We make pneumatic handling units and sell them through automation dealers.
Their customers want a small two-jaw parallel gripper for robot arms that load lathes and mills.

1. Volume: 600 a year. Works cost: EUR 220 or less, for a dealer price near EUR 480.
2. Travel: 12.7 mm for each jaw. The jaws move together and keep the part centred within 0.1 mm.
3. Grip: 110 N closing on each jaw at 7 bar, with the part up to 45 mm from the jaw's middle. Payload: 1.1 kg by friction alone, at a coefficient of 0.1 and a safety factor of 2.
4. Either jaw withstands a static moment of 5 N m.
5. Jaw speed: 100 mm/s, set by the customer's throttles.
6. Size: at most 110 mm long closed, 140 mm open, 60 mm wide and 45 mm high. Mass: 0.55 kg.
7. Supply: dry air at 3 to 7 bar, filtered to 40 microns, from one four-way valve. Two M5 ports on one face.
8. Surroundings: metal chips and oil mist, 5 to 60 °C.
9. It bolts to our adapter plates by its back or its underside: two M5 screws 30 mm apart and two 4 mm dowels 15 mm apart, all in one line.
10. It takes our finger blanks: four M5 screws on a 40 x 25 mm cross, and two 4 mm dowels 24 mm apart on the long line. Nothing may stand above the finger face.
11. It takes our sensor bracket on the port face (two M2.5 screws 34 mm apart, seat 0.3 mm deep) and a target on the same side of each jaw (two M2.5 screws 11.5 mm apart).
12. Dealers change the seals themselves with hand tools.
13. We are a small machine shop working from bar. There is no budget for moulds or dies, and one fitter with a hand press does the assembly.

## Design

**What the grip demands**

The hard case is closing at 7 bar with the part 45 mm off the jaw's middle. The offset tilts the jaw in its guides, and their friction eats thrust. With friction at 0.17 and guide contacts a distance L apart, grip = thrust / (1 + 2 × 0.17 × 45 / L). The same case loads the jaw with 110 N × 45 mm = 5 N m.

The other hard case is one jaw blocked, when the free jaw's piston passes its whole force across to it.

**Where the thrust comes from, and what guides the jaws**

| Choice | Option | At the brief's limits | Verdict |
|---|---|---|---|
| Drive | One piston, half its force geared across | About 25 mm bore; 1.4 mm of wall to the guide bores; teeth loaded at every grip | Loses |
| | Two cylinders side by side | Each rod pushes 11 mm off the middle; the worse jaw keeps 104 N | Loses |
| | Two pistons back to back in one bore | Thrust on each jaw's middle | Chosen |
| Guide | A slide for each jaw in its own half | 55 − 12.7 = 42 mm of guide left when open: 106 N | Loses |
| | Shafts in 10 mm ball bushes, 19 mm outside | 46 mm high, and dearer | Loses |
| | Shafts through the whole body, in bronze bushes | L = 54 mm at every position | Chosen |

Each jaw carries two shafts on one diagonal and has clearance holes for the other jaw's pair. The four centres make a rectangle of 34 x 22 mm.

**Bore against grip**

With a 19 mm bore and a 5.9 mm rod, closing thrust is 0.7 × 256 mm² = 179 N. I allow 35 N for seals and wipers, which leaves 144 N. The bushes then leave 144 / (1 + 0.34 × 45 / 54) = 112 N. A 17 mm bore gives 140 − 35 = 105 N before the bushes take anything.

**Length, one half at a time**

Piston 9, polyurethane washer 1, travel 12.7, bush flange 0.8 and plate spigot 3.5 add up to 27 mm, half the body. Plate 5, gap 1.5 and jaw 16.5 bring the half-length to 50 mm.

The pistons meet at the middle when shut. When open, each lands on its rod bush through the washer.

**Shafts that stay stiff**

The shafts are 9.49 mm, to suit stock 3/8 inch bushes. If one rack shaft took all 5 N m at a tooth gap, the stress would be 5000 / 65 mm³ = 77 MPa. A solid 8 mm shaft would bend twice as much as a solid 9.49 mm one and save only about 50 g over the four.

Drilling the thick shafts saves 44 g and costs less stiffness. The guide shafts have a 6.1 mm hole and bend 21% more than solid ones. The racks have a 4 mm hole, which leaves 1.4 mm under the teeth, and bend about 5% more. Each hole runs 68 mm in from the free end and stops short of the screw.

One shaft of each jaw is pressed lightly into a D-shaped seat. The other sits in a slot with 0.15 mm of float each way, so the bushes set the shafts' pitch and the jaw can't bind them. An M5 screw at 3 N m clamps each shaft with about 3,000 N. Across the shaft's end face that resists about 11 N m.

**Keeping the jaws in step**

Racks cut into the two front shafts run above and below one pinion of module 0.5 with 28 teeth. The 12.7 mm of travel turns it 104 degrees.

With one jaw blocked it carries 163 N × 7 mm = 1.1 N m. A rack tooth is only 3 mm wide at its tip, so I count just that width: 163 / (3 × 0.5 × 0.35) = 310 MPa, which calls for hardened steel. Both racks push the pinion the same way, so its pin takes 326 N.

**Air without outside pipes**

The middle port leads between the pistons and opens the jaws. The end port feeds one rod chamber, and a drilled gallery takes air to the other. Every feed hole is 2.5 mm. At 100 mm/s the two pistons need 57 cm³/s, or 12 m/s in one hole.

The cylinder widens to 20.4 mm at the end feeds, so a piston seal passes them uncompressed. It then meets a 20 degree ramp. There are no cables.

**Chips**

Each of the eight shaft openings has a polyurethane wiper shut in between plate and body. Each rod has two O-rings, the outer one facing the dirt. Nitrile suits the temperature range.

**Pieces cut from bar**

After its five bores the body holds about 70 cm³: 0.19 kg in aluminium, 0.55 kg in steel. Steel would use the whole mass allowance. With no tooling budget, every made piece is milled or turned.

With plain jaws and a plain body the gripper would weigh 0.585 kg, even with drilled shafts. So a cross of channels 7 mm deep is milled into each jaw's inner face, open at all four sides to let chips out. Two slots 9 mm deep run beside the mounting holes in the body's underside. Together they save 40 g. The jaw keeps 9.5 mm behind the finger, all of it thread for the finger's screws. Where the holes leave 17.6 mm of its width, 5 N m gives 5000 / (17.6 × 9.5² / 6) = 19 MPa.

| Piece | Count | Material | Process, and what it asks |
|---|---|---|---|
| Body | 1 | Aluminium 6061-T6 | Milled; five bores in one holding, so they run straight through |
| End plate | 2 | Aluminium 6061-T6 | Milled; spigot and bush bore turned together |
| Jaw | 2 | Aluminium 6061-T6 | Milled; shaft and rod seats and channels cut from the inner face |
| Rod bush | 2 | Phosphor bronze | Turned; bore and grooves in one chucking |
| Rack shaft | 2 | Stainless 420 | Turned, drilled, toothed, hardened, ground |
| Guide shaft | 2 | Stainless 420 | Turned, drilled, socket broached, hardened, centreless ground |
| Piston | 2 | Aluminium 6061-T6 | Turned, hard anodised |
| Piston rod | 2 | Stainless 303 | Turned, ground, socket broached in the stud; outside round from end to end |
| Pinion | 1 | 42CrMo4 | Turned, hobbed, hardened |
| Pinion plug | 1 | Aluminium 6061-T6 | Turned |
| Pinion pin | 1 | Stainless 420 | Turned, hardened, ground |

Bought: sintered bronze bushes, O-rings, wipers, polyurethane washers, dowels, a circlip, screws, set-screw plugs and, for the customer's hose, the piloted check valve with its hand vent. One jaw serves both ends, because target holes in both flanks let it be turned over.

**Putting it together, and re-sealing it**

1. Fit the passage plugs; press in the bushes on a sizing mandrel, then the dowels.
2. Screw each rod into its piston, add washer and seal, and push one set in from each end.
3. Slide in the shafts. With both racks standing out alike, drop in the pinion, then its pin and plug, the circlip and the grease plug.
4. Fit the face seals, then the plates with their bushes, wipers and rod seals.
5. Fit the jaws. Tighten the rack's screw first, then the guide shaft's with the jaws shut, and the rod's last.

For new seals, first shut off the supply and vent both hoses, then let the held closing air out through the hand vent. Then the jaws and plates come off and the pistons draw out. The shaft bushes stay put.

**Check against the brief**

- Travel: met, 12.7 mm each.
- Centring, 0.1 mm: to be tested. Tooth backlash alone lets the centre move 0.05 mm in all; bearing play adds to it, and the plays must be summed before release.
- Grip, 110 N: to be tested. The calculated 112 N rests on estimated drag and friction, and 3 N more drag uses up the margin. If the test falls short, the bore must grow.
- Payload, 1.1 kg: to be tested with the grip; 2 × 110 × 0.1 / 2 = 11 N.
- Moment, 5 N m: met, with 77 MPa in the shaft (hardened 420 yields above 1,000), 19 MPa in the jaw (6061-T6 yields at 240 or more), about 11 N m at the clamped joint and a mean 1.4 MPa in the bushes, which bear about 20 at rest.
- Speed, 100 mm/s: to be tested, chiefly at 3 bar.
- Size: met, 100 x 52 x 40 mm closed and 125.4 mm open, against 110 x 60 x 45 and 140 mm.
- Mass, 0.55 kg: met, at about 0.545 kg. Body 0.166, four shafts 0.133, jaws 0.112, plates 0.04, the rest 0.094. With solid shafts and plain jaws and body it would be 0.63 kg. The check valve hangs in the hose and isn't counted.
- Air supply: ports met, two M5 on one face for one four-way valve; running at 3 bar is to be tested.
- Chips, oil mist and temperature: to be tested.
- Adapter, finger and sensor patterns: met. Back and underside each have M5 holes 30 mm and dowel holes 15 mm apart, in one line. The jaw has M5 holes on 40 x 25 mm and dowel holes 24 mm apart. The M2.5 pairs are 34 and 11.5 mm apart, and the seat is 0.3 mm deep. Screw heads lie at least 0.75 mm below the finger face. The sensor bracket must stay within the body's 54 mm, as the end plates stand 0.1 mm above its seat.
- Seal change: to be tested. It needs hexagon keys and a soft mallet for the pressed rack seats.
- Tooling: met, with no moulds or dies.
- Assembly by one fitter with a hand press: not shown. Press forces and fitting time have yet to be worked out, and must be before release.
- Volume, 600 a year: open until the machine hours are worked out, which release must wait for. The shafts' deep holes, the jaws' channels and the body's slots add to them.
- Cost: not costed. Material, hours, bought parts and check valve must be priced against the EUR 220 before release. Bar stock, stock bushes and the shared jaw serve it.

Weak spots: there is no spring, so the grip is lost when the air is vented. A falling part can hurt someone, so a piloted check valve with a hand vent comes in the box with each gripper. It goes in the hose close to the end port, takes its pilot air from the other hose and holds the closing air. The instructions require it, and a four-way valve of a kind that doesn't shift to open when its current fails. Both valves are outside the gripper and aren't modelled. How long the seals then keep the grip has to be tested, and the check valve adds to the cost. The jaws shut toward the plates with full force, so the cell must guard them. Fingers beyond 45 mm exceed 5 N m at 7 bar and need less pressure; the grip falls with it, so the part must be lighter than 1.1 kg.

design.py (build123d, millimetres) builds the pieces and their assembly, and ends with product, the parts list, where each made piece names the folder of its shop programs. Its other words: bodies: what moves as one, the first standing still; joins: how the copies of a body hold; joints: a tree, each at 0 in the pose drawn; stops: copies that meet at the end of a range; couples: gears, screws, belts and cables; order: each copy with the way it comes from, and how far; show: about six seconds of the product at work; stands: false if it is held, hung or bolted down; mounted: what a wall, door or bench holds; part_of: the larger machine; yearly: how many are made in a year; spec: the ratings, loads, sizes and flows of such a product; drives: what moves each axis; tools: tool points with their payload.

FILE: design.py
"""Wide-body pneumatic parallel gripper: two opposed pistons, four shafts, a pinion between two racks."""
import math

from build123d import *


# Envelope. x is the travel, y runs from the plug face to the rear face, z is up.
BODY_L = 54
DEPTH = 52
HEIGHT = 40
PLATE_T = 5
JAW_GAP = 1.5  # jaw to end plate, closed
JAW_T = 16.5
STROKE = 12.7  # each jaw
SET_BACK = 0.2  # plates and jaws stand under the body's mounting faces
EDGE = 0.3  # broken outer edges
LEAD_IN = 0.4  # mouths of bores and seats
HOLE_LEAD_IN = 0.2  # mouths of tapped and dowel holes
RAMP_ANGLE, RAMP_H = 20, 0.5  # every edge that a seal or wiper passes is a ramp; its height on shafts and rods
RAMP_SLOPE = math.tan(math.radians(RAMP_ANGLE))
JAW_W, JAW_H = DEPTH - 2 * SET_BACK, HEIGHT - 2 * SET_BACK
BODY_END = BODY_L / 2
JAW_AT = BODY_END + PLATE_T + JAW_GAP  # inner face of a closed jaw

# Threads, drills and screw heads
PITCH = {2.5: 0.45, 3: 0.5, 4: 0.7, 5: 0.8}
CLEARANCE = {3: 3.4, 5: 5.5}
COUNTERSUNK_HEAD = {3: (6.72, 1.86)}  # ISO 10642: across, high
BUTTON_HEAD = {5: (9.5, 2.75, 0.4, 3.8)}  # ISO 7380: across, high, its rim, across its top
CAP_HEAD = {3: (5.5, 3)}  # ISO 4762: across, high
TAP_CLEAR = 2  # pitches of drilled hole under a thread
REAM_STOCK = 0.2  # on the diameter
REAM_CLEAR = 0.6  # drilled hole under a reamed one
SOCKET_PILOT, SOCKET_CLEAR = 0.1, 1  # a hexagon socket's hole: over its flats, and under it
DRILL_POINT = 118
PRESS = 0.02  # a dowel's hole is reamed so much under size

# Guide shafts. Places on an end face are (u, v): u along y, v up at the right end and down at the left.
SHAFT_NOMINAL, SHAFT_PLAY = 9.525, 0.035  # 3/8 inch; the play is that in a bush as pressed in and sized
SHAFT_D = SHAFT_NOMINAL - SHAFT_PLAY
SHAFT_L = 84  # still fills the far wiper when open
SHAFT_U, SHAFT_V = 17, 11
SHAFT_SCREW, SHAFT_SCREW_L, SHAFT_THREAD_L = 5, 16, 9.5  # tightened to 3 N m, with the shaft in its bushes
GUIDE_SOCKET = (6, 4)  # hexagon in the guide shaft's free end, across and deep: a key holds it there against its screw
SHAFT_BORE_L, RACK_BORE_D = 68, 4  # drilled from the free end to save weight, short of the screw's hole; the guide shaft's is its socket's pilot hole
BUSH_OD, BUSH_L = 12.7, 9.525  # inch sleeve bearing, in a fine-bored H7 housing
BUSH_CHAMFER, BUSH_OVERSIZE = 0.4, 0.04  # sold oversize outside, s7
BUSH_CLOSURE = 0.025  # the bore is sold oversize too, E7, and closes onto a mandrel of nominal size as it is pressed in
WIPER_OD, WIPER_HEEL, WIPER_H = 14.3, 2.5, 4  # a wiper at each of the eight shaft openings, its heel shut in between plate and body
WIPER_BORE, WIPER_NECK_D, WIPER_GRIP = 10.6, 11.7, 0.1  # the heel grips its recess
WIPER_LIP_D, WIPER_LIP_T = 9.2, 0.4  # free
RACK_SPOT, GUIDE_SPOT = (-SHAFT_U, -SHAFT_V), (SHAFT_U, SHAFT_V)
PASSING_SPOTS = [(-SHAFT_U, SHAFT_V), (SHAFT_U, -SHAFT_V)]  # the other jaw's shafts
SHAFT_SPOTS = [RACK_SPOT, GUIDE_SPOT, *PASSING_SPOTS]

# Cylinder
BORE_D = 19  # fine-bored H7, and hard anodised
RELIEF_D, RELIEF_DEPTH = 20.4, 6  # wider than the free piston seal until past the feed hole, then a ramp; it centres the plate too
RELIEF_RAMP_L = (RELIEF_D - BORE_D) / 2 / RAMP_SLOPE
PISTON_D, PISTON_L, PISTON_CHAMFER = BORE_D - 0.4, 9, 0.3  # jaw and rod bush carry it on its rod, clear of the bore
PISTON_BOSS_D, PISTON_BOSS_L = 10, 1  # lets the air in at the ends of the stroke
PISTON_SEAL = (15.5, 2)  # O-ring, bore and cord
PISTON_GROOVE_D, PISTON_GROOVE_W = 15.7, 2.65  # squeezes it by 17%
BUMPER_BORE, BUMPER_OD, BUMPER_T = 5.3, 10, 1  # an M5 washer of polyurethane, stretched onto the rod
ROD_NOMINAL, ROD_PLAY = 6, 0.1  # in its bush: more than a loaded jaw sways
ROD_D = ROD_NOMINAL - ROD_PLAY
STUD, STUD_L = 4, 8.5  # the rod's thread in the piston: 0.5 N m, with sealant
STUD_RELIEF_D, STUD_RELIEF_W = 3, 1.5
STUD_SOCKET = (2, 2)  # hexagon in the stud's tip, across and deep: a key turns the rod into the piston
ROD_SCREW, ROD_SCREW_L, ROD_THREAD_L = 3, 10, 7  # 0.6 N m; the friction of its seals and its seat keeps the rod from turning
ROD_SEAL = (6, 1.5)  # two O-rings a rod
ROD_GROOVE_D, ROD_GROOVE_W = 8.4, 2  # squeezes them by 17%
SPIGOT_SEAL = (21, 1.5)  # a face seal between body and plate
GLAND_D, GLAND_DEPTH = SPIGOT_SEAL[0] + 2 * SPIGOT_SEAL[1], 1.2  # its recess in the body squeezes it by 20%

# End plate and rod bush
SPIGOT_D, SPIGOT_L, SPIGOT_CHAMFER = RELIEF_D - 0.05, 3.5, 0.3  # swells 0.02 round the bush; it leaves the feed hole open
ROD_BUSH_OD, ROD_BUSH_OVERSIZE = 11, 0.03  # pressed into an H7 bore, with sealant
FLANGE_D, FLANGE_T = 13, BODY_END - SPIGOT_L - STROKE - BUMPER_T - PISTON_L  # the bush's flange ends the stroke
ROD_GROOVES = [-1.5, 2.2]  # their middles, from the plate's inner face
PLATE_SHAFT_HOLE = 12  # round the wiper's lip
PLATE_SCREW, PLATE_SCREW_L, PLATE_THREAD_L = 3, 10, 6.5  # 0.9 N m
PLATE_SCREW_SINK, PLATE_SCREW_R = 0.2, 15
PLATE_SCREW_SPOTS = [(-PLATE_SCREW_R, 0), (0, -PLATE_SCREW_R), (PLATE_SCREW_R, 0), (0, PLATE_SCREW_R)]
DOWEL_D, DOWEL_L, DOWEL_DEPTH, DOWEL_SPOT = 3, 8, 4.5, (21.5, 0)  # clocks the plate
DOWEL_LEAD, DOWEL_CROWN = 0.5, 0.25  # its ends, to ISO 8734
DOWEL_SLOT_W, DOWEL_SLOT_L = DOWEL_D + 0.04, DOWEL_D + 0.6  # radial, so that the spigot alone centres the plate

# Air ways
PORT, PORT_THREAD_L = 5, 5.5
END_PORT_X, END_PORT_Y = 22, -7.5
OPEN_PORT, CLOSE_PORT, BLANKED_PORT = (0, 0), (END_PORT_X, END_PORT_Y), (-END_PORT_X, END_PORT_Y)
AIR_D, FEED_DEPTH = 2.5, 19  # from the port face into the cylinder
GALLERY_Z = 12.5  # joins the two rod chambers
GRUB, GRUB_L = 3, 3  # plugs, set flush with thread sealant
GRUB_THREAD_L = GRUB_L + 1.5 * PITCH[GRUB]
GALLERY_THREADS = [GRUB_THREAD_L, GRUB_L + 3 * PITCH[GRUB]]  # left and right, where it runs out into the port
GREASE_SPOT = (5.5, -14)  # x and z on the plug face
GREASE_DEPTH = 6.5  # opens into the lower rack's bore

# Accessory holes
LEDGE_Y, LEDGE_DEPTH = 4.5, 0.3  # seat of the sensor bracket
SENSOR = 2.5
SENSOR_THREAD_L = 3.5
SENSOR_X, SENSOR_Y = 17, 9.5
SENSOR_SPOTS = [(-SENSOR_X, SENSOR_Y), (SENSOR_X, SENSOR_Y)]
FLANK_SPOTS = [(-11.5, 0), (15, 0)]  # beside the plug
TARGET_U, TARGET_FROM_FACE = (12, 23.5), 7  # in the jaws

# Mounting holes, in the rear face and the underside
MOUNT, MOUNT_THREAD_L, MOUNT_PITCH = 5, 7.5, 30
LOCATOR_D, LOCATOR_DEPTH, LOCATOR_PITCH = 4, 6, 15  # H7, for ISO 8734 dowels
MOUNT_SPOTS = [(-MOUNT_PITCH / 2, 0), (MOUNT_PITCH / 2, 0)]
LOCATOR_SPOTS = [(-LOCATOR_PITCH / 2, 0), (LOCATOR_PITCH / 2, 0)]
SLOT_L, SLOT_W, SLOT_DEPTH, SLOT_Y = 34, 4, 9, 6.5  # beside the underside's holes, to save weight; they end short of the shaft bushes
CORNER_HOLE_D, CORNER_HOLE_DEPTH, CORNER_HOLE_X = 1, 1.2, 18.5
CORNER_SPOTS = [(i * CORNER_HOLE_X, j * SHAFT_V) for i, j in ((-1, -1), (-1, 1), (1, 1), (1, -1))]

# Jaw
SEAT_DEPTH = 5  # shafts and rod
SEAT_AT = JAW_AT + SEAT_DEPTH
ROD_L = SEAT_AT - PISTON_L
ROD_SEAT_D = 6.5  # the rod finds its own place
SEAT_LEAD_IN = 0.5
KEY_FLAT, KEY_CHAMFER = 4, 0.3  # a ground flat, from the rack's axis: it squares the teeth to the pinion
KEY_GRIP = 0.01  # a side, on round and flat: a light press, so the rack can't roll; its screw draws it in
RACK_SEAT_D, SEAT_FLAT = SHAFT_D - 2 * KEY_GRIP, KEY_FLAT - KEY_GRIP
KEY_RELIEF_D, KEY_RELIEF_U = 3, 2.6  # the seat's flat runs out sideways, so all of the rack's flat bears
KEY_RELIEF_V = SEAT_FLAT - KEY_RELIEF_D / 2
GUIDE_SEAT_W, GUIDE_FLOAT = SHAFT_D + 0.03, 0.3  # a slot toward the rack: the bushes, not the jaw, set the shafts' pitch
GUIDE_SEAT_ANGLE = math.degrees(math.atan2(SHAFT_V, SHAFT_U))
PASSING_D = 10.1
RECESS_D, RECESS_DEPTH = 11, 3.5  # flat-bottomed, so that the shaft screws centre nothing
ROD_SCREW_BORE, ROD_SCREW_SINK = 12, 7
CHANNEL_U, CHANNEL_V, CHANNEL_DEPTH = 10, 4, 7  # a cross in the inner face, to save weight: half its widths, and its depth
ROD_BOSS_D = 12  # left standing round the rod's seat
FINGER, FINGER_THREAD_L, FINGER_U, FINGER_V = 5, 10, 20, 12.5  # the threads run out into the channels
FINGER_SPOTS = [(-FINGER_U, 0), (0, -FINGER_V), (FINGER_U, 0), (0, FINGER_V)]
FINGER_DOWEL_U = 12
FINGER_DOWEL_SPOTS = [(-FINGER_DOWEL_U, 0), (FINGER_DOWEL_U, 0)]

# Synchroniser
MODULE, TEETH, PRESSURE_ANGLE, BACKLASH = 0.5, 28, 20, 0.025  # pinion and rack are each thinned by the backlash
PINION_W, PINION_FLOAT, PINION_CHAMFER = 6, 0.1, 0.3
PITCH_R = MODULE * TEETH / 2
PINION_OD = 2 * (PITCH_R + MODULE)
TOOTH_PITCH = math.pi * MODULE
RACK_LINE = SHAFT_V - PITCH_R  # pitch line, from the shaft's axis
RACK_GAPS, SPARE_GAPS, RACK_RUN_OUT = 13, 2, 1.5  # the teeth stay between the bushes over the stroke
RACK_OVERRUN = 0.5  # more run-out toward the free end, so that the pinion stays clear while the bumper gives
GAP_Z = [-SEAT_AT + (SPARE_GAPS - i) * TOOTH_PITCH for i in range(RACK_GAPS)]
PIN_NOMINAL = 4  # holes H7
PIN_D, PIN_L = PIN_NOMINAL - 0.03, 14  # runs in the bush and rests in the pocket's floor
PIN_HEAD_D, PIN_CHAMFER = PIN_NOMINAL + 0.025, 0.2  # the end that is pressed into the plug
PINION_BUSH_OD, PINION_BUSH_OVERSIZE = 8, 0.03  # s7

# Pinion pocket; depths are from the plug face
PLUG_BORE = 16
PLUG_D = PLUG_BORE - 0.03  # carries the pin's outer end
PLUG_BOSS_D, PLUG_SINK, PLUG_CHAMFER = 7.8, 0.3, 0.2
CLIP_DEPTH, CLIP_GROOVE_D, CLIP_GROOVE_W = 2.7, 16.8, 1.1  # groove to DIN 472, with 1.2 of full bore before it
CLIP_T, CLIP_B = 1, 2
CLIP_EYE_D, CLIP_HOLE, CLIP_EYE_R, CLIP_EYE_ANGLE = 4, 1.7, 6.6, 31
CLIP_TURN = 171  # where its gap points
PLUG_SEAT_DEPTH, POCKET_D = 4.9, 15.4
PINION_DEPTH = DEPTH / 2 - SHAFT_U - PINION_W / 2
POCKET_DEPTH = PINION_DEPTH + PINION_W + PINION_FLOAT
PIN_HOLE_DEPTH = PLUG_SINK + PIN_L + 0.2  # the plug seats before the pin does
PLUG_L = PINION_DEPTH - PINION_FLOAT - PLUG_SINK
PIN_HEAD_L = PLUG_L - EDGE

# Ratings, for each jaw
BAR = 7
SEAL_DRAG = 35  # N: three greased O-rings under pressure and four wipers, an estimate
OPENING_FORCE = round(BAR / 10 * math.pi * BORE_D**2 / 4) - SEAL_DRAG  # 163 N
CLOSING_FORCE = round(BAR / 10 * math.pi * (BORE_D**2 - ROD_D**2) / 4) - SEAL_DRAG  # 144 N
GRIP_FORCE = 110  # N, with fingers to 45 mm from the rod's axis; at 100 mm the bushes' friction leaves 88 N, for 0.9 kg
JAW_SPEED = 100  # mm/s, set by the host's meter-out throttles
JAW_MOMENT = 5  # N m, static

# The body's faces, z outward
PORT_FACE = Plane.XY.offset(HEIGHT / 2)
LEDGE_FACE = PORT_FACE.offset(-LEDGE_DEPTH)
PLUG_FACE = Plane.XZ.offset(DEPTH / 2)
REAR_FACE = Plane((0, DEPTH / 2, 0), x_dir=(1, 0, 0), z_dir=(0, 1, 0))
UNDERSIDE = Plane((0, 0, -HEIGHT / 2), x_dir=(1, 0, 0), z_dir=(0, 0, -1))
SIDES = [Plane((0, 0, 0), x_dir=(0, 1, 0), z_dir=(way, 0, 0)) for way in (-1, 1)]
END_FACES = [side.offset(BODY_END) for side in SIDES]
GALLERY_SPOTS = [(END_PORT_Y, way * GALLERY_Z) for way in (-1, 1)]
# Faces of plate and jaw, z outward
INNER_FACE = Plane((0, 0, 0), x_dir=(1, 0, 0), z_dir=(0, 0, -1))
JAW_OUTSIDE = Plane.XY.offset(JAW_T)
JAW_FLANKS = [Plane((0, way * JAW_H / 2, JAW_T - TARGET_FROM_FACE), x_dir=(1, 0, 0), z_dir=(0, way, 0)) for way in (-1, 1)]
TARGET_SPOTS = [(u, 0) for u in TARGET_U]

DOWN = (Align.CENTER, Align.CENTER, Align.MAX)
UP = (Align.CENTER, Align.CENTER, Align.MIN)


def tap_drill(d):
    return d - PITCH[d]


def point_length(d):
    return d / 2 / math.tan(math.radians(DRILL_POINT / 2))


def from_inside(spot):
    """A place on a plate or jaw, as its inner face has it."""
    return spot[0], -spot[1]


def bored(d, depth, lead_in=0):
    """A flat-bottomed hole down from each current location."""
    Cylinder(d / 2, depth, align=DOWN, mode=Mode.SUBTRACT)
    if lead_in:
        Cone(d / 2, d / 2 + lead_in, lead_in, align=DOWN, mode=Mode.SUBTRACT)


def drilled(d, depth):
    """A blind hole that ends in the drill's point."""
    bored(d, depth)
    with Locations((0, 0, -depth)):
        Cone(0, d / 2, point_length(d), align=DOWN, mode=Mode.SUBTRACT)


def tapped(d, length, hole=drilled):
    hole(tap_drill(d), length + TAP_CLEAR * PITCH[d])
    bored(d, length, HOLE_LEAD_IN)


def reamed(d, depth):
    drilled(round(d - REAM_STOCK, 1), depth + REAM_CLEAR)
    bored(d, depth, HOLE_LEAD_IN)


def countersunk(d, sink, depth):
    """The seat of an ISO 10642 screw whose head lies `sink` under the face."""
    across, high = COUNTERSUNK_HEAD[d]
    bored(CLEARANCE[d], depth)
    Cone(d / 2, across / 2 + sink, high + sink, align=DOWN, mode=Mode.SUBTRACT)


def broached(face, across, depth, clear=SOCKET_CLEAR):
    """A hexagon socket in a face, with room for its chips."""
    with Locations(face):
        drilled(across + SOCKET_PILOT, depth + clear)
        bored(across + SOCKET_PILOT, depth, HOLE_LEAD_IN)
    with BuildSketch(face) as hexagon:
        RegularPolygon(across / 2, 6, major_radius=False)
    extrude(hexagon.sketch, amount=-depth, mode=Mode.SUBTRACT)


def make_body():
    with BuildPart() as body:
        Box(BODY_L, DEPTH, HEIGHT)
        chamfer(body.edges(), EDGE)
        with Locations(LEDGE_FACE * Pos(0, LEDGE_Y)):
            Box(BODY_L, DEPTH, LEDGE_DEPTH, align=(Align.CENTER, Align.MIN, Align.MIN), mode=Mode.SUBTRACT)
        with Locations(Location((0, DEPTH / 2, LEDGE_FACE.origin.Z), (45, 0, 0))):  # the ledge's rear edge
            Box(BODY_L, EDGE * math.sqrt(2), EDGE * math.sqrt(2), mode=Mode.SUBTRACT)

        # Cylinder, shaft bores, and the end plates' fastenings
        for end, gallery, thread in zip(END_FACES, GALLERY_SPOTS, GALLERY_THREADS):
            with Locations(end):
                bored(BORE_D, BODY_END)
                bored(GLAND_D, GLAND_DEPTH, HOLE_LEAD_IN)
                with Locations((0, 0, -GLAND_DEPTH)):
                    bored(RELIEF_D, RELIEF_DEPTH - GLAND_DEPTH, EDGE)
                with Locations((0, 0, -RELIEF_DEPTH)):
                    Cone(BORE_D / 2, RELIEF_D / 2, RELIEF_RAMP_L, align=DOWN, mode=Mode.SUBTRACT)
                with Locations(*SHAFT_SPOTS):
                    bored(BUSH_OD, BODY_END, LEAD_IN)
                with Locations(*PLATE_SCREW_SPOTS):
                    tapped(PLATE_SCREW, PLATE_THREAD_L)
                with Locations(DOWEL_SPOT):
                    reamed(DOWEL_D - PRESS, DOWEL_DEPTH)
                with Locations(gallery):
                    bored(AIR_D, BODY_END)
                    bored(GRUB, thread, HOLE_LEAD_IN)

        # Ports and their feed holes
        with Locations(PORT_FACE):
            with Locations(OPEN_PORT, CLOSE_PORT):
                tapped(PORT, PORT_THREAD_L)
            with Locations(OPEN_PORT, CLOSE_PORT, BLANKED_PORT):
                drilled(AIR_D, FEED_DEPTH)
            with Locations(BLANKED_PORT):
                bored(GRUB, GRUB_THREAD_L, HOLE_LEAD_IN)
        with Locations(LEDGE_FACE):
            with Locations(*SENSOR_SPOTS):
                tapped(SENSOR, SENSOR_THREAD_L)

        # Pinion pocket, circlip groove, grease hole
        with Locations(PLUG_FACE):
            bored(PLUG_BORE, PLUG_SEAT_DEPTH, LEAD_IN)
            bored(POCKET_D, POCKET_DEPTH)
            with Locations((0, 0, CLIP_GROOVE_W - CLIP_DEPTH)):
                bored(CLIP_GROOVE_D, CLIP_GROOVE_W)
            with Locations((0, 0, -POCKET_DEPTH)):
                bored(PIN_NOMINAL, PIN_HOLE_DEPTH - POCKET_DEPTH, EDGE)
                bored(PIN_NOMINAL - REAM_STOCK, PIN_HOLE_DEPTH - POCKET_DEPTH + REAM_CLEAR)
            with Locations(*FLANK_SPOTS):
                tapped(SENSOR, SENSOR_THREAD_L)
            with Locations(GREASE_SPOT):
                bored(GRUB, GREASE_DEPTH, HOLE_LEAD_IN)

        # Mounting holes; the underside's end flat, to spare the cylinder wall
        for face, hole in ((REAR_FACE, drilled), (UNDERSIDE, bored)):
            with Locations(face):
                with Locations(*MOUNT_SPOTS):
                    tapped(MOUNT, MOUNT_THREAD_L, hole)
                with Locations(*LOCATOR_SPOTS):
                    reamed(LOCATOR_D, LOCATOR_DEPTH)
        with Locations(REAR_FACE):
            with Locations(*CORNER_SPOTS):
                drilled(CORNER_HOLE_D, CORNER_HOLE_DEPTH)

        # Slots in the underside, to save weight
        with BuildSketch(Plane.XY.offset(-HEIGHT / 2)):
            with Locations((0, -SLOT_Y), (0, SLOT_Y)):
                SlotOverall(SLOT_L, SLOT_W)
        extrude(amount=SLOT_DEPTH, mode=Mode.SUBTRACT)
    return body.part


def make_end_plate():
    """The inner face lies on z = 0; the spigot points to -z."""
    with BuildPart() as plate:
        with BuildSketch() as outline:
            Rectangle(JAW_W, JAW_H)
            chamfer(outline.vertices(), EDGE)
        extrude(amount=PLATE_T)
        chamfer(plate.edges().group_by(Axis.Z)[-1], EDGE)
        with BuildSketch():
            with Locations(DOWEL_SPOT):
                SlotOverall(DOWEL_SLOT_L, DOWEL_SLOT_W)
        extrude(amount=PLATE_T, mode=Mode.SUBTRACT)
        Cylinder(SPIGOT_D / 2, SPIGOT_L, align=DOWN)
        chamfer(plate.edges().group_by(Axis.Z)[0], SPIGOT_CHAMFER)
        with Locations((0, 0, PLATE_T)):
            bored(ROD_BUSH_OD, PLATE_T, EDGE)
            with Locations(*SHAFT_SPOTS):
                bored(PLATE_SHAFT_HOLE, PLATE_T, EDGE)
            with Locations(*PLATE_SCREW_SPOTS):
                countersunk(PLATE_SCREW, PLATE_SCREW_SINK, PLATE_T)
        with Locations(INNER_FACE.offset(SPIGOT_L)):
            bored(ROD_BUSH_OD, SPIGOT_L, LEAD_IN)
        with Locations(INNER_FACE):
            with Locations(*map(from_inside, SHAFT_SPOTS)):
                bored(WIPER_OD, WIPER_HEEL, EDGE)
    return plate.part


def make_rod_bush():
    """Guides the rod and holds its two seals; z = 0 is the plate's inner face."""
    with BuildPart() as bush:
        with Locations((0, 0, -SPIGOT_L)):
            Cylinder((ROD_BUSH_OD + ROD_BUSH_OVERSIZE) / 2, SPIGOT_L + PLATE_T, align=UP)
            Cylinder(FLANGE_D / 2, FLANGE_T, align=DOWN)
        chamfer(bush.edges().group_by(Axis.Z)[-1], EDGE)
        with Locations(Plane.XY.offset(PLATE_T), INNER_FACE.offset(SPIGOT_L + FLANGE_T)):
            bored(ROD_NOMINAL, PLATE_T, HOLE_LEAD_IN)
        with Locations(*[(0, 0, z) for z in ROD_GROOVES]):
            Cylinder(ROD_GROOVE_D / 2, ROD_GROOVE_W, mode=Mode.SUBTRACT)
    return bush.part


def make_jaw():
    """The inner face lies on z = 0. Turned over, the same piece is the other jaw."""
    with BuildPart() as jaw:
        with BuildSketch() as outline:
            Rectangle(JAW_W, JAW_H)
            chamfer(outline.vertices(), EDGE)
        extrude(amount=JAW_T)
        chamfer(jaw.edges().filter_by(Plane.XY), EDGE)

        # Seats of the rack, the guide shaft and the rod
        with BuildSketch():
            with Locations(RACK_SPOT):
                Circle(RACK_SEAT_D / 2)
                with Locations((0, SEAT_FLAT)):
                    Rectangle(SHAFT_D, SHAFT_D, align=(Align.CENTER, Align.MIN), mode=Mode.SUBTRACT)
            with Locations(GUIDE_SPOT):
                SlotCenterToCenter(GUIDE_FLOAT, GUIDE_SEAT_W, rotation=GUIDE_SEAT_ANGLE)
        extrude(amount=SEAT_DEPTH, mode=Mode.SUBTRACT)
        chamfer(jaw.faces().sort_by(Axis.Z)[0].inner_wires().edges(), SEAT_LEAD_IN)
        with BuildSketch(Plane((*RACK_SPOT, 0))):
            with Locations((0, KEY_RELIEF_V)):
                SlotCenterToCenter(2 * KEY_RELIEF_U, KEY_RELIEF_D)
        extrude(amount=SEAT_DEPTH, mode=Mode.SUBTRACT)
        with Locations(INNER_FACE):
            bored(ROD_SEAT_D, SEAT_DEPTH, LEAD_IN)
            with Locations(*map(from_inside, PASSING_SPOTS)):
                bored(PASSING_D, JAW_T, LEAD_IN)

        # Channels, open at all four sides
        with BuildSketch():
            Rectangle(2 * CHANNEL_U, HEIGHT)
            Rectangle(DEPTH, 2 * CHANNEL_V)
            Circle(ROD_BOSS_D / 2, mode=Mode.SUBTRACT)
        extrude(amount=CHANNEL_DEPTH, mode=Mode.SUBTRACT)

        # Screw seats, and the finger's holes
        with Locations(JAW_OUTSIDE):
            with Locations(*PASSING_SPOTS):
                bored(PASSING_D, JAW_T, LEAD_IN)
            with Locations(RACK_SPOT, GUIDE_SPOT):
                bored(RECESS_D, RECESS_DEPTH, LEAD_IN)
                bored(CLEARANCE[SHAFT_SCREW], JAW_T - SEAT_DEPTH)
            bored(ROD_SCREW_BORE, ROD_SCREW_SINK, LEAD_IN)
            bored(CLEARANCE[ROD_SCREW], JAW_T)
            with Locations(*FINGER_SPOTS):
                tapped(FINGER, FINGER_THREAD_L)
            with Locations(*FINGER_DOWEL_SPOTS):
                reamed(LOCATOR_D, LOCATOR_DEPTH)

        # Holes for the sensor target, in both flanks so that one piece serves both ends
        with Locations(*JAW_FLANKS):
            with Locations(*TARGET_SPOTS):
                tapped(SENSOR, SENSOR_THREAD_L)
    return jaw.part


def plain_shaft():
    """The end that sits in the jaw lies on z = 0."""
    with BuildPart() as shaft:
        Cylinder(SHAFT_D / 2, SHAFT_L, align=DOWN)
        chamfer(shaft.edges().filter_by(GeomType.CIRCLE), RAMP_H / RAMP_SLOPE, RAMP_H, reference=shaft.faces().filter_by(GeomType.CYLINDER)[0])
        tapped(SHAFT_SCREW, SHAFT_THREAD_L)
    return shaft.part


def make_guide_shaft():
    with BuildPart() as shaft:
        add(plain_shaft())
        broached(INNER_FACE.offset(SHAFT_L), *GUIDE_SOCKET, SHAFT_BORE_L - GUIDE_SOCKET[1])
    return shaft.part


def make_rack_shaft():
    """Teeth and flat face +y. The flat runs out in a ramp, short of the wiper's lip."""
    slope = math.tan(math.radians(PRESSURE_ANGLE))
    half_gap = (TOOTH_PITCH / 2 + BACKLASH) / 2
    root, tip = RACK_LINE - 1.25 * MODULE, RACK_LINE + MODULE
    at_root, at_tip = half_gap - 1.25 * MODULE * slope, half_gap + MODULE * slope
    rise = SHAFT_NOMINAL / 2 - KEY_FLAT
    with BuildPart() as rack:
        add(plain_shaft())
        with BuildSketch(Plane.YZ):
            with Locations((KEY_FLAT, 0)):
                Polygon((-KEY_CHAMFER, 0), (0, -KEY_CHAMFER), (0, -SEAT_DEPTH), (rise, -SEAT_DEPTH - rise / RAMP_SLOPE), (rise, 0), align=None)
            with Locations((tip, GAP_Z[0] + RACK_RUN_OUT)):
                Rectangle(SHAFT_D, GAP_Z[0] - GAP_Z[-1] + 2 * RACK_RUN_OUT + RACK_OVERRUN, align=(Align.MIN, Align.MAX))
            with Locations(*[(0, z) for z in GAP_Z]):
                Polygon((root, -at_root), (tip, -at_tip), (tip, at_tip), (root, at_root), align=None)
        extrude(amount=SHAFT_D, both=True, mode=Mode.SUBTRACT)
        with Locations(INNER_FACE.offset(SHAFT_L)):
            drilled(RACK_BORE_D, SHAFT_BORE_L)
    return rack.part


def make_piston():
    """The same at both ends; it stands on z = 0."""
    with BuildPart() as piston:
        with Locations((0, 0, PISTON_L / 2)):
            Cylinder(PISTON_D / 2, PISTON_L - 2 * PISTON_BOSS_L)
            chamfer(piston.edges().filter_by(GeomType.CIRCLE), PISTON_CHAMFER)
            Cylinder(PISTON_D, PISTON_GROOVE_W, mode=Mode.SUBTRACT)
            Cylinder(PISTON_GROOVE_D / 2, PISTON_GROOVE_W)
            Cylinder(PISTON_BOSS_D / 2, PISTON_L)
        with Locations(Plane.XY.offset(PISTON_L), -Plane.XY):
            bored(STUD, PISTON_L, HOLE_LEAD_IN)
    return piston.part


def make_piston_rod():
    """The shoulder that bears on the piston lies on z = 0."""
    with BuildPart() as rod:
        Cylinder(ROD_D / 2, ROD_L, align=UP)
        chamfer(rod.edges().group_by(Axis.Z)[-1], RAMP_H / RAMP_SLOPE, RAMP_H, reference=rod.faces().filter_by(GeomType.CYLINDER)[0])
        Cylinder(STUD_RELIEF_D / 2, STUD_RELIEF_W, align=DOWN)
        with Locations((0, 0, -STUD_RELIEF_W)):
            Cylinder(STUD / 2, STUD_L - STUD_RELIEF_W, align=DOWN)
        chamfer(rod.edges().group_by(Axis.Z)[0], (STUD - STUD_RELIEF_D) / 2)
        with Locations((0, 0, ROD_L)):
            tapped(ROD_SCREW, ROD_THREAD_L)
        broached(INNER_FACE.offset(STUD_L), *STUD_SOCKET)
    return rod.part


def make_pinion():
    """An involute spur gear on z = 0, a tooth on +x."""
    pressure = math.radians(PRESSURE_ANGLE)
    base, root, tip = PITCH_R * math.cos(pressure), PITCH_R - 1.25 * MODULE, PINION_OD / 2

    def flank(r, side):
        angle = math.acos(base / max(r, base))
        half = (TOOTH_PITCH / 2 - BACKLASH) / (2 * PITCH_R) + math.tan(pressure) - pressure - math.tan(angle) + angle
        return r * math.cos(half), side * r * math.sin(half)

    radii = [base + (tip - base) * (i / 5) ** 2 for i in range(6)]
    with BuildSketch() as tooth:
        with BuildLine():
            for side in (-1, 1):
                Line(flank(root - MODULE, side), flank(base, side))
                Spline(*[flank(r, side) for r in radii])
            ThreePointArc(flank(tip, -1), (tip, 0), flank(tip, 1))
            Line(flank(root - MODULE, -1), flank(root - MODULE, 1))
        make_face()
    with BuildPart() as pinion:
        with BuildSketch():
            Circle(root)
            with PolarLocations(0, TEETH):
                add(tooth.sketch)
        extrude(amount=PINION_W)
        with Locations(Plane.XY.offset(PINION_W), -Plane.XY):
            bored(PINION_BUSH_OD, PINION_W, PINION_CHAMFER)
    return pinion.part


def make_pinion_plug():
    """The boss's outer face lies on z = 0."""
    with BuildPart() as plug:
        with Locations((0, 0, PLUG_SINK - CLIP_DEPTH)):
            Cylinder(PLUG_D / 2, PLUG_SEAT_DEPTH - CLIP_DEPTH, align=DOWN)
        Cylinder(PLUG_BOSS_D / 2, PLUG_L, align=DOWN)
        ends = plug.edges().filter_by(GeomType.CIRCLE).group_by(Axis.Z)
        chamfer(ends[0] + ends[-1], PLUG_CHAMFER)
        bored(PIN_NOMINAL, PLUG_L)
        chamfer(plug.edges().group_by(Axis.Z)[0].sort_by(SortBy.RADIUS)[0], EDGE)
    return plug.part


def make_pinion_pin():
    """The end that shows in the plug lies on z = 0."""
    with BuildPart() as pin:
        Cylinder(PIN_HEAD_D / 2, PIN_HEAD_L, align=DOWN)
        Cylinder(PIN_D / 2, PIN_L, align=DOWN)
        ends = pin.edges().filter_by(GeomType.CIRCLE).group_by(Axis.Z)
        chamfer(ends[0] + ends[-1], PIN_CHAMFER)
    return pin.part


# Bought parts

def make_bush(bore, outside, length):
    """As sold, before it is pressed in."""
    with BuildPart() as bush:
        Cylinder(outside / 2, length, align=DOWN)
        bored(bore + BUSH_CLOSURE, length)
        chamfer(bush.edges().filter_by(GeomType.CIRCLE), BUSH_CHAMFER)
    return bush.part


def make_o_ring(bore, cord):
    with BuildPart() as ring:
        Torus((bore + cord) / 2, cord / 2)
    return ring.part


def make_shaft_wiper():
    """The heel stands on z = 0, the lip points outward."""
    bore, heel, neck, lip = WIPER_BORE / 2, (WIPER_OD + WIPER_GRIP) / 2, WIPER_NECK_D / 2, WIPER_LIP_D / 2
    with BuildPart() as wiper:
        with BuildSketch(Plane.XZ):
            Polygon((bore, 0), (heel, 0), (heel, WIPER_HEEL), (neck, WIPER_HEEL), (lip + WIPER_LIP_T, WIPER_H), (lip, WIPER_H),
                    (bore, WIPER_H - (bore - lip) / RAMP_SLOPE), align=None)
        revolve(axis=Axis.Z)
    return wiper.part


def make_bumper():
    with BuildPart() as bumper:
        Cylinder(BUMPER_OD / 2, BUMPER_T, align=DOWN)
        bored(BUMPER_BORE, BUMPER_T)
    return bumper.part


def make_plate_dowel():
    """The end with the 15 degree lead lies on z = 0."""
    radius = DOWEL_D / 2
    with BuildPart() as dowel:
        Cone(radius - DOWEL_LEAD * math.tan(math.radians(15)), radius, DOWEL_LEAD, align=UP)
        with Locations((0, 0, DOWEL_LEAD)):
            Cylinder(radius, DOWEL_L - DOWEL_LEAD, align=UP)
        fillet(dowel.edges().group_by(Axis.Z)[-1], DOWEL_CROWN)
    return dowel.part


def make_circlip():
    """DIN 472, sprung into its groove on z = 0, the gap toward +x."""
    outer = CLIP_GROOVE_D / 2
    eyes = [Vector(CLIP_EYE_R, 0).rotate(Axis.Z, side * CLIP_EYE_ANGLE) for side in (-1, 1)]
    with BuildPart() as clip:
        with BuildSketch():
            Circle(outer)
            with Locations((0.2 * CLIP_B, 0)):
                Circle(outer - 0.8 * CLIP_B, mode=Mode.SUBTRACT)  # the ring thins toward its eyes
            Polygon((0, 0), 2 * eyes[0], 2 * eyes[1], align=None, mode=Mode.SUBTRACT)
            with Locations(*eyes):
                Circle(CLIP_EYE_D / 2)
                Circle(CLIP_HOLE / 2, mode=Mode.SUBTRACT)
            Circle(outer, mode=Mode.INTERSECT)
        extrude(amount=CLIP_T)
    return clip.part


def key_socket(top, across, depth):
    with BuildSketch(Plane.XY.offset(top)) as hexagon:
        RegularPolygon(across / 2, 6, major_radius=False)
    extrude(hexagon.sketch, amount=-depth, mode=Mode.SUBTRACT)


def make_countersunk_screw(d, length, key):
    across, high = COUNTERSUNK_HEAD[d]
    with BuildPart() as screw:
        Cylinder(d / 2, length, align=DOWN)
        chamfer(screw.edges().group_by(Axis.Z)[0], d / 10)
        Cone(d / 2, across / 2, high, align=DOWN)
        key_socket(0, key, 0.7 * high)
    return screw.part


def make_button_screw(d, length, key):
    across, high, rim, top = BUTTON_HEAD[d]
    with BuildPart() as screw:
        with BuildSketch(Plane.XZ):
            with BuildLine():
                Polyline((top / 2, high), (0, high), (0, -length), (d / 2, -length), (d / 2, 0), (across / 2, 0), (across / 2, rim))
                RadiusArc((top / 2, high), (across / 2, rim), 0.6 * across)
            make_face()
        revolve(axis=Axis.Z)
        chamfer(screw.edges().group_by(Axis.Z)[0], d / 10)
        key_socket(high, key, 0.7 * high)
    return screw.part


def make_cap_screw(d, length, key):
    across, high = CAP_HEAD[d]
    with BuildPart() as screw:
        Cylinder(d / 2, length, align=DOWN)
        Cylinder(across / 2, high, align=UP)
        ends = screw.edges().filter_by(GeomType.CIRCLE).group_by(Axis.Z)
        chamfer(ends[0] + ends[-1], d / 10)
        key_socket(high, key, 0.55 * high)
    return screw.part


def make_set_screw(d, length, key):
    with BuildPart() as screw:
        Cylinder(d / 2, length, align=DOWN)
        chamfer(screw.edges().group_by(Axis.Z)[0], 0.12 * d)
        key_socket(0, key, 0.4 * length)
    return screw.part


if __name__ == "__main__":
    centre = Pos(0, 0, HEIGHT / 2)
    sides = [centre * side.location for side in SIDES]  # left, right
    front, top = centre * PLUG_FACE.location, centre * PORT_FACE.location
    end_plate, jaw, piston, rod = make_end_plate(), make_jaw(), make_piston(), make_piston_rod()
    rack_shaft, guide_shaft, bumper = make_rack_shaft(), make_guide_shaft(), make_bumper()
    shaft_bush = make_bush(SHAFT_NOMINAL, BUSH_OD + BUSH_OVERSIZE, BUSH_L)
    pinion_bush = make_bush(PIN_NOMINAL, PINION_BUSH_OD + PINION_BUSH_OVERSIZE, PINION_W)
    piston_seal, rod_seal, spigot_seal = make_o_ring(*PISTON_SEAL), make_o_ring(*ROD_SEAL), make_o_ring(*SPIGOT_SEAL)
    rod_bush, shaft_wiper, plate_dowel = make_rod_bush(), make_shaft_wiper(), make_plate_dowel()
    plate_screw = make_countersunk_screw(PLATE_SCREW, PLATE_SCREW_L, key=2)
    shaft_screw = make_button_screw(SHAFT_SCREW, SHAFT_SCREW_L, key=3)
    rod_screw = make_cap_screw(ROD_SCREW, ROD_SCREW_L, key=2.5)
    grub = make_set_screw(GRUB, GRUB_L, key=1.5)

    assembly = Compound(children=[
        centre * make_body(),  # Body-1
        *[side * Pos(0, 0, BODY_END) * end_plate for side in sides],  # End plate
        *[side * Pos(0, 0, BODY_END) * rod_bush for side in sides],  # Rod bush
        *[side * Pos(0, 0, JAW_AT) * jaw for side in sides],  # Jaw
        *[side * Pos(*RACK_SPOT, SEAT_AT) * rack_shaft for side in sides],  # Rack shaft
        *[side * Pos(*GUIDE_SPOT, SEAT_AT) * guide_shaft for side in sides],  # Guide shaft
        *[side * piston for side in sides],  # Piston
        *[side * Pos(0, 0, PISTON_L) * rod for side in sides],  # Piston rod
        front * Pos(0, 0, -PINION_DEPTH - PINION_W) * make_pinion(),  # Pinion-1
        front * Pos(0, 0, -PINION_DEPTH) * pinion_bush,  # Pinion bush-1
        front * Pos(0, 0, -PLUG_SINK) * make_pinion_pin(),  # Pinion pin-1
        front * Pos(0, 0, -PLUG_SINK) * make_pinion_plug(),  # Pinion plug-1
        front * Pos(0, 0, -CLIP_DEPTH) * Rot(0, 0, CLIP_TURN) * make_circlip(),  # Circlip-1
        *[side * Pos(*spot, BODY_END) * shaft_bush for side in sides for spot in SHAFT_SPOTS],  # Shaft bush
        *[side * Pos(*spot, BODY_END) * shaft_wiper for side in sides for spot in SHAFT_SPOTS],  # Shaft wiper
        *[side * Pos(0, 0, PISTON_L / 2) * piston_seal for side in sides],  # Piston seal
        *[side * Pos(0, 0, BODY_END + z) * rod_seal for side in sides for z in ROD_GROOVES],  # Rod seal
        *[side * Pos(0, 0, BODY_END - GLAND_DEPTH / 2) * spigot_seal for side in sides],  # Spigot seal
        *[side * Pos(0, 0, PISTON_L + BUMPER_T) * bumper for side in sides],  # Bumper
        *[side * Pos(*DOWEL_SPOT, BODY_END - DOWEL_DEPTH) * plate_dowel for side in sides],  # Plate dowel
        *[side * Pos(*spot, BODY_END + PLATE_T - PLATE_SCREW_SINK) * plate_screw for side in sides for spot in PLATE_SCREW_SPOTS],  # Plate screw
        *[side * Pos(*spot, JAW_AT + JAW_T - RECESS_DEPTH) * shaft_screw for side in sides for spot in (RACK_SPOT, GUIDE_SPOT)],  # Shaft screw
        *[side * Pos(0, 0, JAW_AT + JAW_T - ROD_SCREW_SINK) * rod_screw for side in sides],  # Rod screw
        *[side * Pos(*spot, BODY_END) * grub for side, spot in zip(sides, GALLERY_SPOTS)],  # Passage plug
        top * Pos(*BLANKED_PORT) * grub,  # Passage plug-3
        front * Pos(*GREASE_SPOT) * grub,  # Grease plug-1
    ])


def copies(name, n, each=1):
    """The copies of a piece at the left (n = 1) or right (n = 2) end."""
    return [f"{name}-{(n - 1) * each + i + 1}" for i in range(each)]


def slider(n):
    singles = ("Jaw", "Rack shaft", "Guide shaft", "Piston", "Piston rod", "Piston seal", "Bumper", "Rod screw")
    return [f"{name}-{n}" for name in singles] + copies("Shaft screw", n, 2)


def put(names, way, travel):
    return {"put": names if isinstance(names, list) else [names], "from": way, "travel": travel}


def cylinder_steps(n, out):
    inward = [-out[0], 0, 0]
    return [
        put(f"Passage plug-{n}", out, 10),
        put(copies("Shaft bush", n, 4), out, 20),  # pressed in on a sizing mandrel that is piloted at the far end, so each pair is in line
        put(f"Plate dowel-{n}", out, 15),
        {"group": f"piston {n}", "steps": [
            {"put": [f"Piston-{n}"]}, put(f"Piston rod-{n}", out, 15), put(f"Bumper-{n}", out, 35), put(f"Piston seal-{n}", inward, 10)]},
        put(f"@piston {n}", out, 35),
    ]


def plate_steps(n, out):
    """The shafts are already in, and are backed at their far ends: no wiper passes a rack's teeth."""
    inward = [-out[0], 0, 0]
    return [
        put(f"Spigot seal-{n}", out, 25),
        {"group": f"plate {n}", "steps": [
            {"put": [f"End plate-{n}"]}, put(f"Rod bush-{n}", inward, 15), put(copies("Shaft wiper", n, 4), inward, 10),
            put(copies("Rod seal", n, 2)[0], inward, 10), put(copies("Rod seal", n, 2)[1], out, 10)]},
        put(f"@plate {n}", out, 30),
        put(copies("Plate screw", n, 4), out, 15),
    ]


def jaw_steps(n, out):
    """The pinion holds the rack's flat toward its seat, and the screws catch their threads before the seats do and draw the shafts in.
    The rack's screw is tightened first; then, with the jaw shut, the guide shaft's where the bushes put it, and last the rod's."""
    return [put(f"Jaw-{n}", out, 20), *[put(screw, out, 20) for screw in copies("Shaft screw", n, 2)], put(f"Rod screw-{n}", out, 25)]


def thread_locked(n):
    pairs = [*zip(copies("Shaft screw", n, 2), (f"Rack shaft-{n}", f"Guide shaft-{n}")), (f"Rod screw-{n}", f"Piston rod-{n}"),
             *[(screw, "Body-1") for screw in copies("Plate screw", n, 4)]]
    return [[screw, nut, "glue"] for screw, nut in pairs]


LEFT, RIGHT, FRONT, BEHIND, ABOVE = [-1, 0, 0], [1, 0, 0], [0, -1, 0], [0, 1, 0], [0, 0, 1]
AXIS_Z = HEIGHT / 2
CHAMBER_Z = AXIS_Z + (PISTON_BOSS_D + BORE_D) / 4
BLACK_ALUMINIUM = {"material": "aluminium 6061-T6", "finish": "#434345 anodised aluminium"}
BRONZE = {"material": "sintered bronze SINT-A50, oil-soaked", "finish": "bronze"}
NITRILE = {"material": "rubber NBR", "finish": "black rubber"}

product = {
    "name": "RPW-375-1 pneumatic parallel gripper",
    "yearly": 600,
    "part_of": "robot arm",
    "stands": False,
    "mounted": ["Body-1"],
    "pieces": {
        "Body": {"folder": "body", **BLACK_ALUMINIUM},
        "End plate": {"folder": "end_plate", **BLACK_ALUMINIUM},
        "Rod bush": {"folder": "rod_bush", "material": "phosphor bronze", "finish": "bronze"},
        "Jaw": {"folder": "jaw", **BLACK_ALUMINIUM},
        "Rack shaft": {"folder": "rack_shaft", "material": "stainless steel 420", "finish": "stainless steel"},
        "Guide shaft": {"folder": "guide_shaft", "material": "stainless steel 420", "finish": "stainless steel"},
        "Piston": {"folder": "piston", "material": "aluminium 6061-T6", "finish": "anodised aluminium",
                   "threads": [{"male": False, "d": STUD, "pitch": PITCH[STUD], "from": [0, 0, PISTON_L], "to": [0, 0, 0]}]},
        "Piston rod": {"folder": "piston_rod", "material": "stainless steel 303", "finish": "stainless steel",
                       "threads": [{"male": True, "d": STUD, "pitch": PITCH[STUD], "from": [0, 0, -STUD_RELIEF_W], "to": [0, 0, -STUD_L]}]},
        "Pinion": {"folder": "pinion", "material": "alloy steel 42CrMo4", "finish": "steel"},
        "Pinion plug": {"folder": "pinion_plug", "material": "aluminium 6061-T6", "finish": "#918974 anodised aluminium"},
        "Pinion pin": {"folder": "pinion_pin", "material": "stainless steel 420", "finish": "#7a786e steel"},
        "Shaft bush": {"bought": f"sintered bronze bush {SHAFT_NOMINAL} x {BUSH_OD} x {BUSH_L}", "grams": 3.3, **BRONZE},
        "Pinion bush": {"bought": f"sintered bronze bush {PIN_NOMINAL} x {PINION_BUSH_OD} x {PINION_W}", "grams": 1.5, **BRONZE},
        "Plate dowel": {"bought": f"hardened dowel pin {DOWEL_D} m6 x {DOWEL_L}, steel, ISO 8734", "material": "hardened steel", "finish": "steel", "grams": 0.4},
        "Circlip": {"bought": "bore circlip DIN 472 16 x 1, groove 16.8 x 1.1", "material": "spring steel", "finish": "blackened spring steel", "grams": 0.6},
        "Piston seal": {"bought": "ORING {}x{}".format(*PISTON_SEAL), **NITRILE},
        "Rod seal": {"bought": "ORING {}x{}".format(*ROD_SEAL), **NITRILE},
        "Spigot seal": {"bought": "ORING {}x{}".format(*SPIGOT_SEAL), **NITRILE},
        "Shaft wiper": {"bought": f"polyurethane rod wiper {SHAFT_NOMINAL} x {WIPER_OD} x {WIPER_H}, 90 Shore A", "material": "TPU", "finish": "black rubber", "grams": 0.25},
        "Bumper": {"bought": f"polyurethane washer {BUMPER_BORE} x {BUMPER_OD} x {BUMPER_T}, 90 Shore A", "material": "TPU", "finish": "yellow rubber", "grams": 0.06},
        "Plate screw": {"bought": f"ISO10642 M{PLATE_SCREW}x{PLATE_SCREW_L}", "finish": "blackened steel"},
        "Shaft screw": {"bought": f"ISO7380 M{SHAFT_SCREW}x{SHAFT_SCREW_L}", "finish": "blackened steel"},
        "Rod screw": {"bought": f"ISO4762 M{ROD_SCREW}x{ROD_SCREW_L}", "finish": "blackened steel"},
        "Passage plug": {"bought": f"ISO4026 M{GRUB}x{GRUB_L}", "finish": "stainless steel"},
        "Grease plug": {"bought": f"ISO4026 M{GRUB}x{GRUB_L}", "finish": "stainless steel"},
    },
    "bodies": {"housing": ["Body-1"], "left slider": slider(1), "right slider": slider(2), "synchroniser": ["Pinion-1", "Pinion bush-1"]},
    "joins": [
        *[[bush, "Body-1", "press"] for n in (1, 2) for bush in copies("Shaft bush", n, 4)],
        *[[f"Plate dowel-{n}", "Body-1", "press"] for n in (1, 2)],
        *[[f"Rod bush-{n}", f"End plate-{n}", "press"] for n in (1, 2)],
        *[[f"Rack shaft-{n}", f"Jaw-{n}", "press"] for n in (1, 2)],
        *[[f"Bumper-{n}", f"Piston rod-{n}", "press"] for n in (1, 2)],  # it grips by its stretch
        ["Pinion pin-1", "Pinion plug-1", "press"],
        ["Pinion bush-1", "Pinion-1", "press"],
        ["Circlip-1", "Body-1", "snap"],
        # These threads hold by themselves; the glue is anaerobic sealant, and they come undone
        *[[plug, "Body-1", "glue"] for plug in (*copies("Passage plug", 1, 3), "Grease plug-1")],
        *[[f"Piston rod-{n}", f"Piston-{n}", "glue"] for n in (1, 2)],
        # The glue is removable thread locker
        *thread_locked(1), *thread_locked(2),
    ],
    "joints": [
        {"name": "left jaw", "type": "slide", "on": "housing", "moves": "left slider", "at": [-JAW_AT, 0, AXIS_Z], "axis": LEFT, "range": [0, STROKE]},
        {"name": "right jaw", "type": "slide", "on": "housing", "moves": "right slider", "at": [JAW_AT, 0, AXIS_Z], "axis": RIGHT, "range": [0, STROKE]},
        {"name": "pinion", "type": "hinge", "on": "housing", "moves": "synchroniser", "at": [0, -SHAFT_U, AXIS_Z], "axis": FRONT},
    ],
    "couples": [  # each jaw has its own piston, and the pinion passes force either way only to keep them in step
        {"follows": "pinion", "drive": "left jaw", "ratio": math.degrees(1 / PITCH_R), "between": ["Pinion-1", "Rack shaft-1"]},
        {"follows": "right jaw", "drive": "pinion", "ratio": math.radians(PITCH_R), "between": ["Rack shaft-2", "Pinion-1"]},
    ],
    "stops": [
        {"joint": "left jaw", "at": 0, "between": ["Piston-1", "Piston-2"]},
        {"joint": "left jaw", "at": STROKE, "between": ["Bumper-1", "Rod bush-1"]},
        {"joint": "right jaw", "at": 0, "between": ["Piston-2", "Piston-1"]},
        {"joint": "right jaw", "at": STROKE, "between": ["Bumper-2", "Rod bush-2"]},
    ],
    # Supply: dry air at 3 to 7 bar from the host's 4/2 valve; there are no electrics.
    # Middle port -> between the pistons: opens. End port -> gallery -> both rod chambers: closes.
    # Vented, it lets go, so a piloted check valve, packed with it for the hose at the end port, holds the closing air.
    # The jaws close on the end plates with full force: the host's cell guards them.
    "drives": [
        {"joint": joint, "by": ["Body-1", f"Piston-{n}"], "rated": GRIP_FORCE, "peak": OPENING_FORCE, "speed": JAW_SPEED, "brake": False}
        for n, joint in ((1, "left jaw"), (2, "right jaw"))
    ],
    "tools": [{"on": "Jaw-1", "at": [-JAW_AT - JAW_T, 0, AXIS_Z], "payload_kg": 1.1}],
    "order": [
        {"put": ["Body-1"]},
        put("Passage plug-3", ABOVE, 10),
        *cylinder_steps(1, LEFT),
        *cylinder_steps(2, RIGHT),
        put(["Rack shaft-1", "Guide shaft-1"], LEFT, 80),
        put(["Rack shaft-2", "Guide shaft-2"], RIGHT, 80),
        {"group": "gear", "steps": [{"put": ["Pinion-1"]}, put("Pinion bush-1", FRONT, 12)]},
        put("@gear", FRONT, 20),  # with both racks standing out alike, which times them
        {"group": "axle", "steps": [{"put": ["Pinion plug-1"]}, put("Pinion pin-1", BEHIND, 10)]},
        put("@axle", FRONT, 20),
        put("Circlip-1", FRONT, 10),
        put("Grease plug-1", FRONT, 10),
        *plate_steps(1, LEFT),
        *plate_steps(2, RIGHT),
        *jaw_steps(1, LEFT),
        *jaw_steps(2, RIGHT),
    ],
    "show": [
        {"move": {"left jaw": STROKE}, "seconds": 1.2},
        {"move": {"left jaw": STROKE / 3}, "seconds": 1},
        {"move": {"left jaw": STROKE / 3}, "seconds": 1},
        {"move": {"left jaw": STROKE}, "seconds": 1},
        {"move": {"left jaw": 0}, "seconds": 1},
        {"move": {"left jaw": 0}, "seconds": 0.6},
    ],
    "spec": {
        "size": [2 * (JAW_AT + JAW_T), DEPTH, HEIGHT],
        "grams": 550,
        "mates": [["Body-1", f"M{PORT}"], ["Jaw-1", f"M{FINGER}"], ["Jaw-2", f"M{FINGER}"]],
        # The hardest case for the pinion: one piston's whole force passes to the other jaw
        "work": [{"drive": "left jaw", "by": "fluid", "out": "right jaw", "travel": STROKE, "newtons": GRIP_FORCE, "rated": CLOSING_FORCE}],
        "loads": [
            {"in": "Body-1", "bar": BAR},
            {"joint": "pinion", "newton_metres": OPENING_FORCE * PITCH_R / 1000},  # one jaw blocked
            *[{"on": f"Jaw-{n}", "newtons": GRIP_FORCE, "way": out, "at": [out[0] * (JAW_AT + JAW_T), -1000 * JAW_MOMENT / GRIP_FORCE, AXIS_Z]}
              for n, out in ((1, LEFT), (2, RIGHT))],  # at the finger's tip
        ],
        "flows": [  # each way ends in a closed chamber, and vents back through its own port
            {"of": "air", "bar": BAR, "bore": 2, "in": [*OPEN_PORT, HEIGHT - 1], "out": [0, 0, CHAMBER_Z]},
            *[{"of": "air", "bar": BAR, "bore": 2, "in": [*CLOSE_PORT, HEIGHT - 1], "out": [way * (PISTON_L + STROKE / 2), 0, CHAMBER_Z]} for way in (-1, 1)],
        ],
    },
}
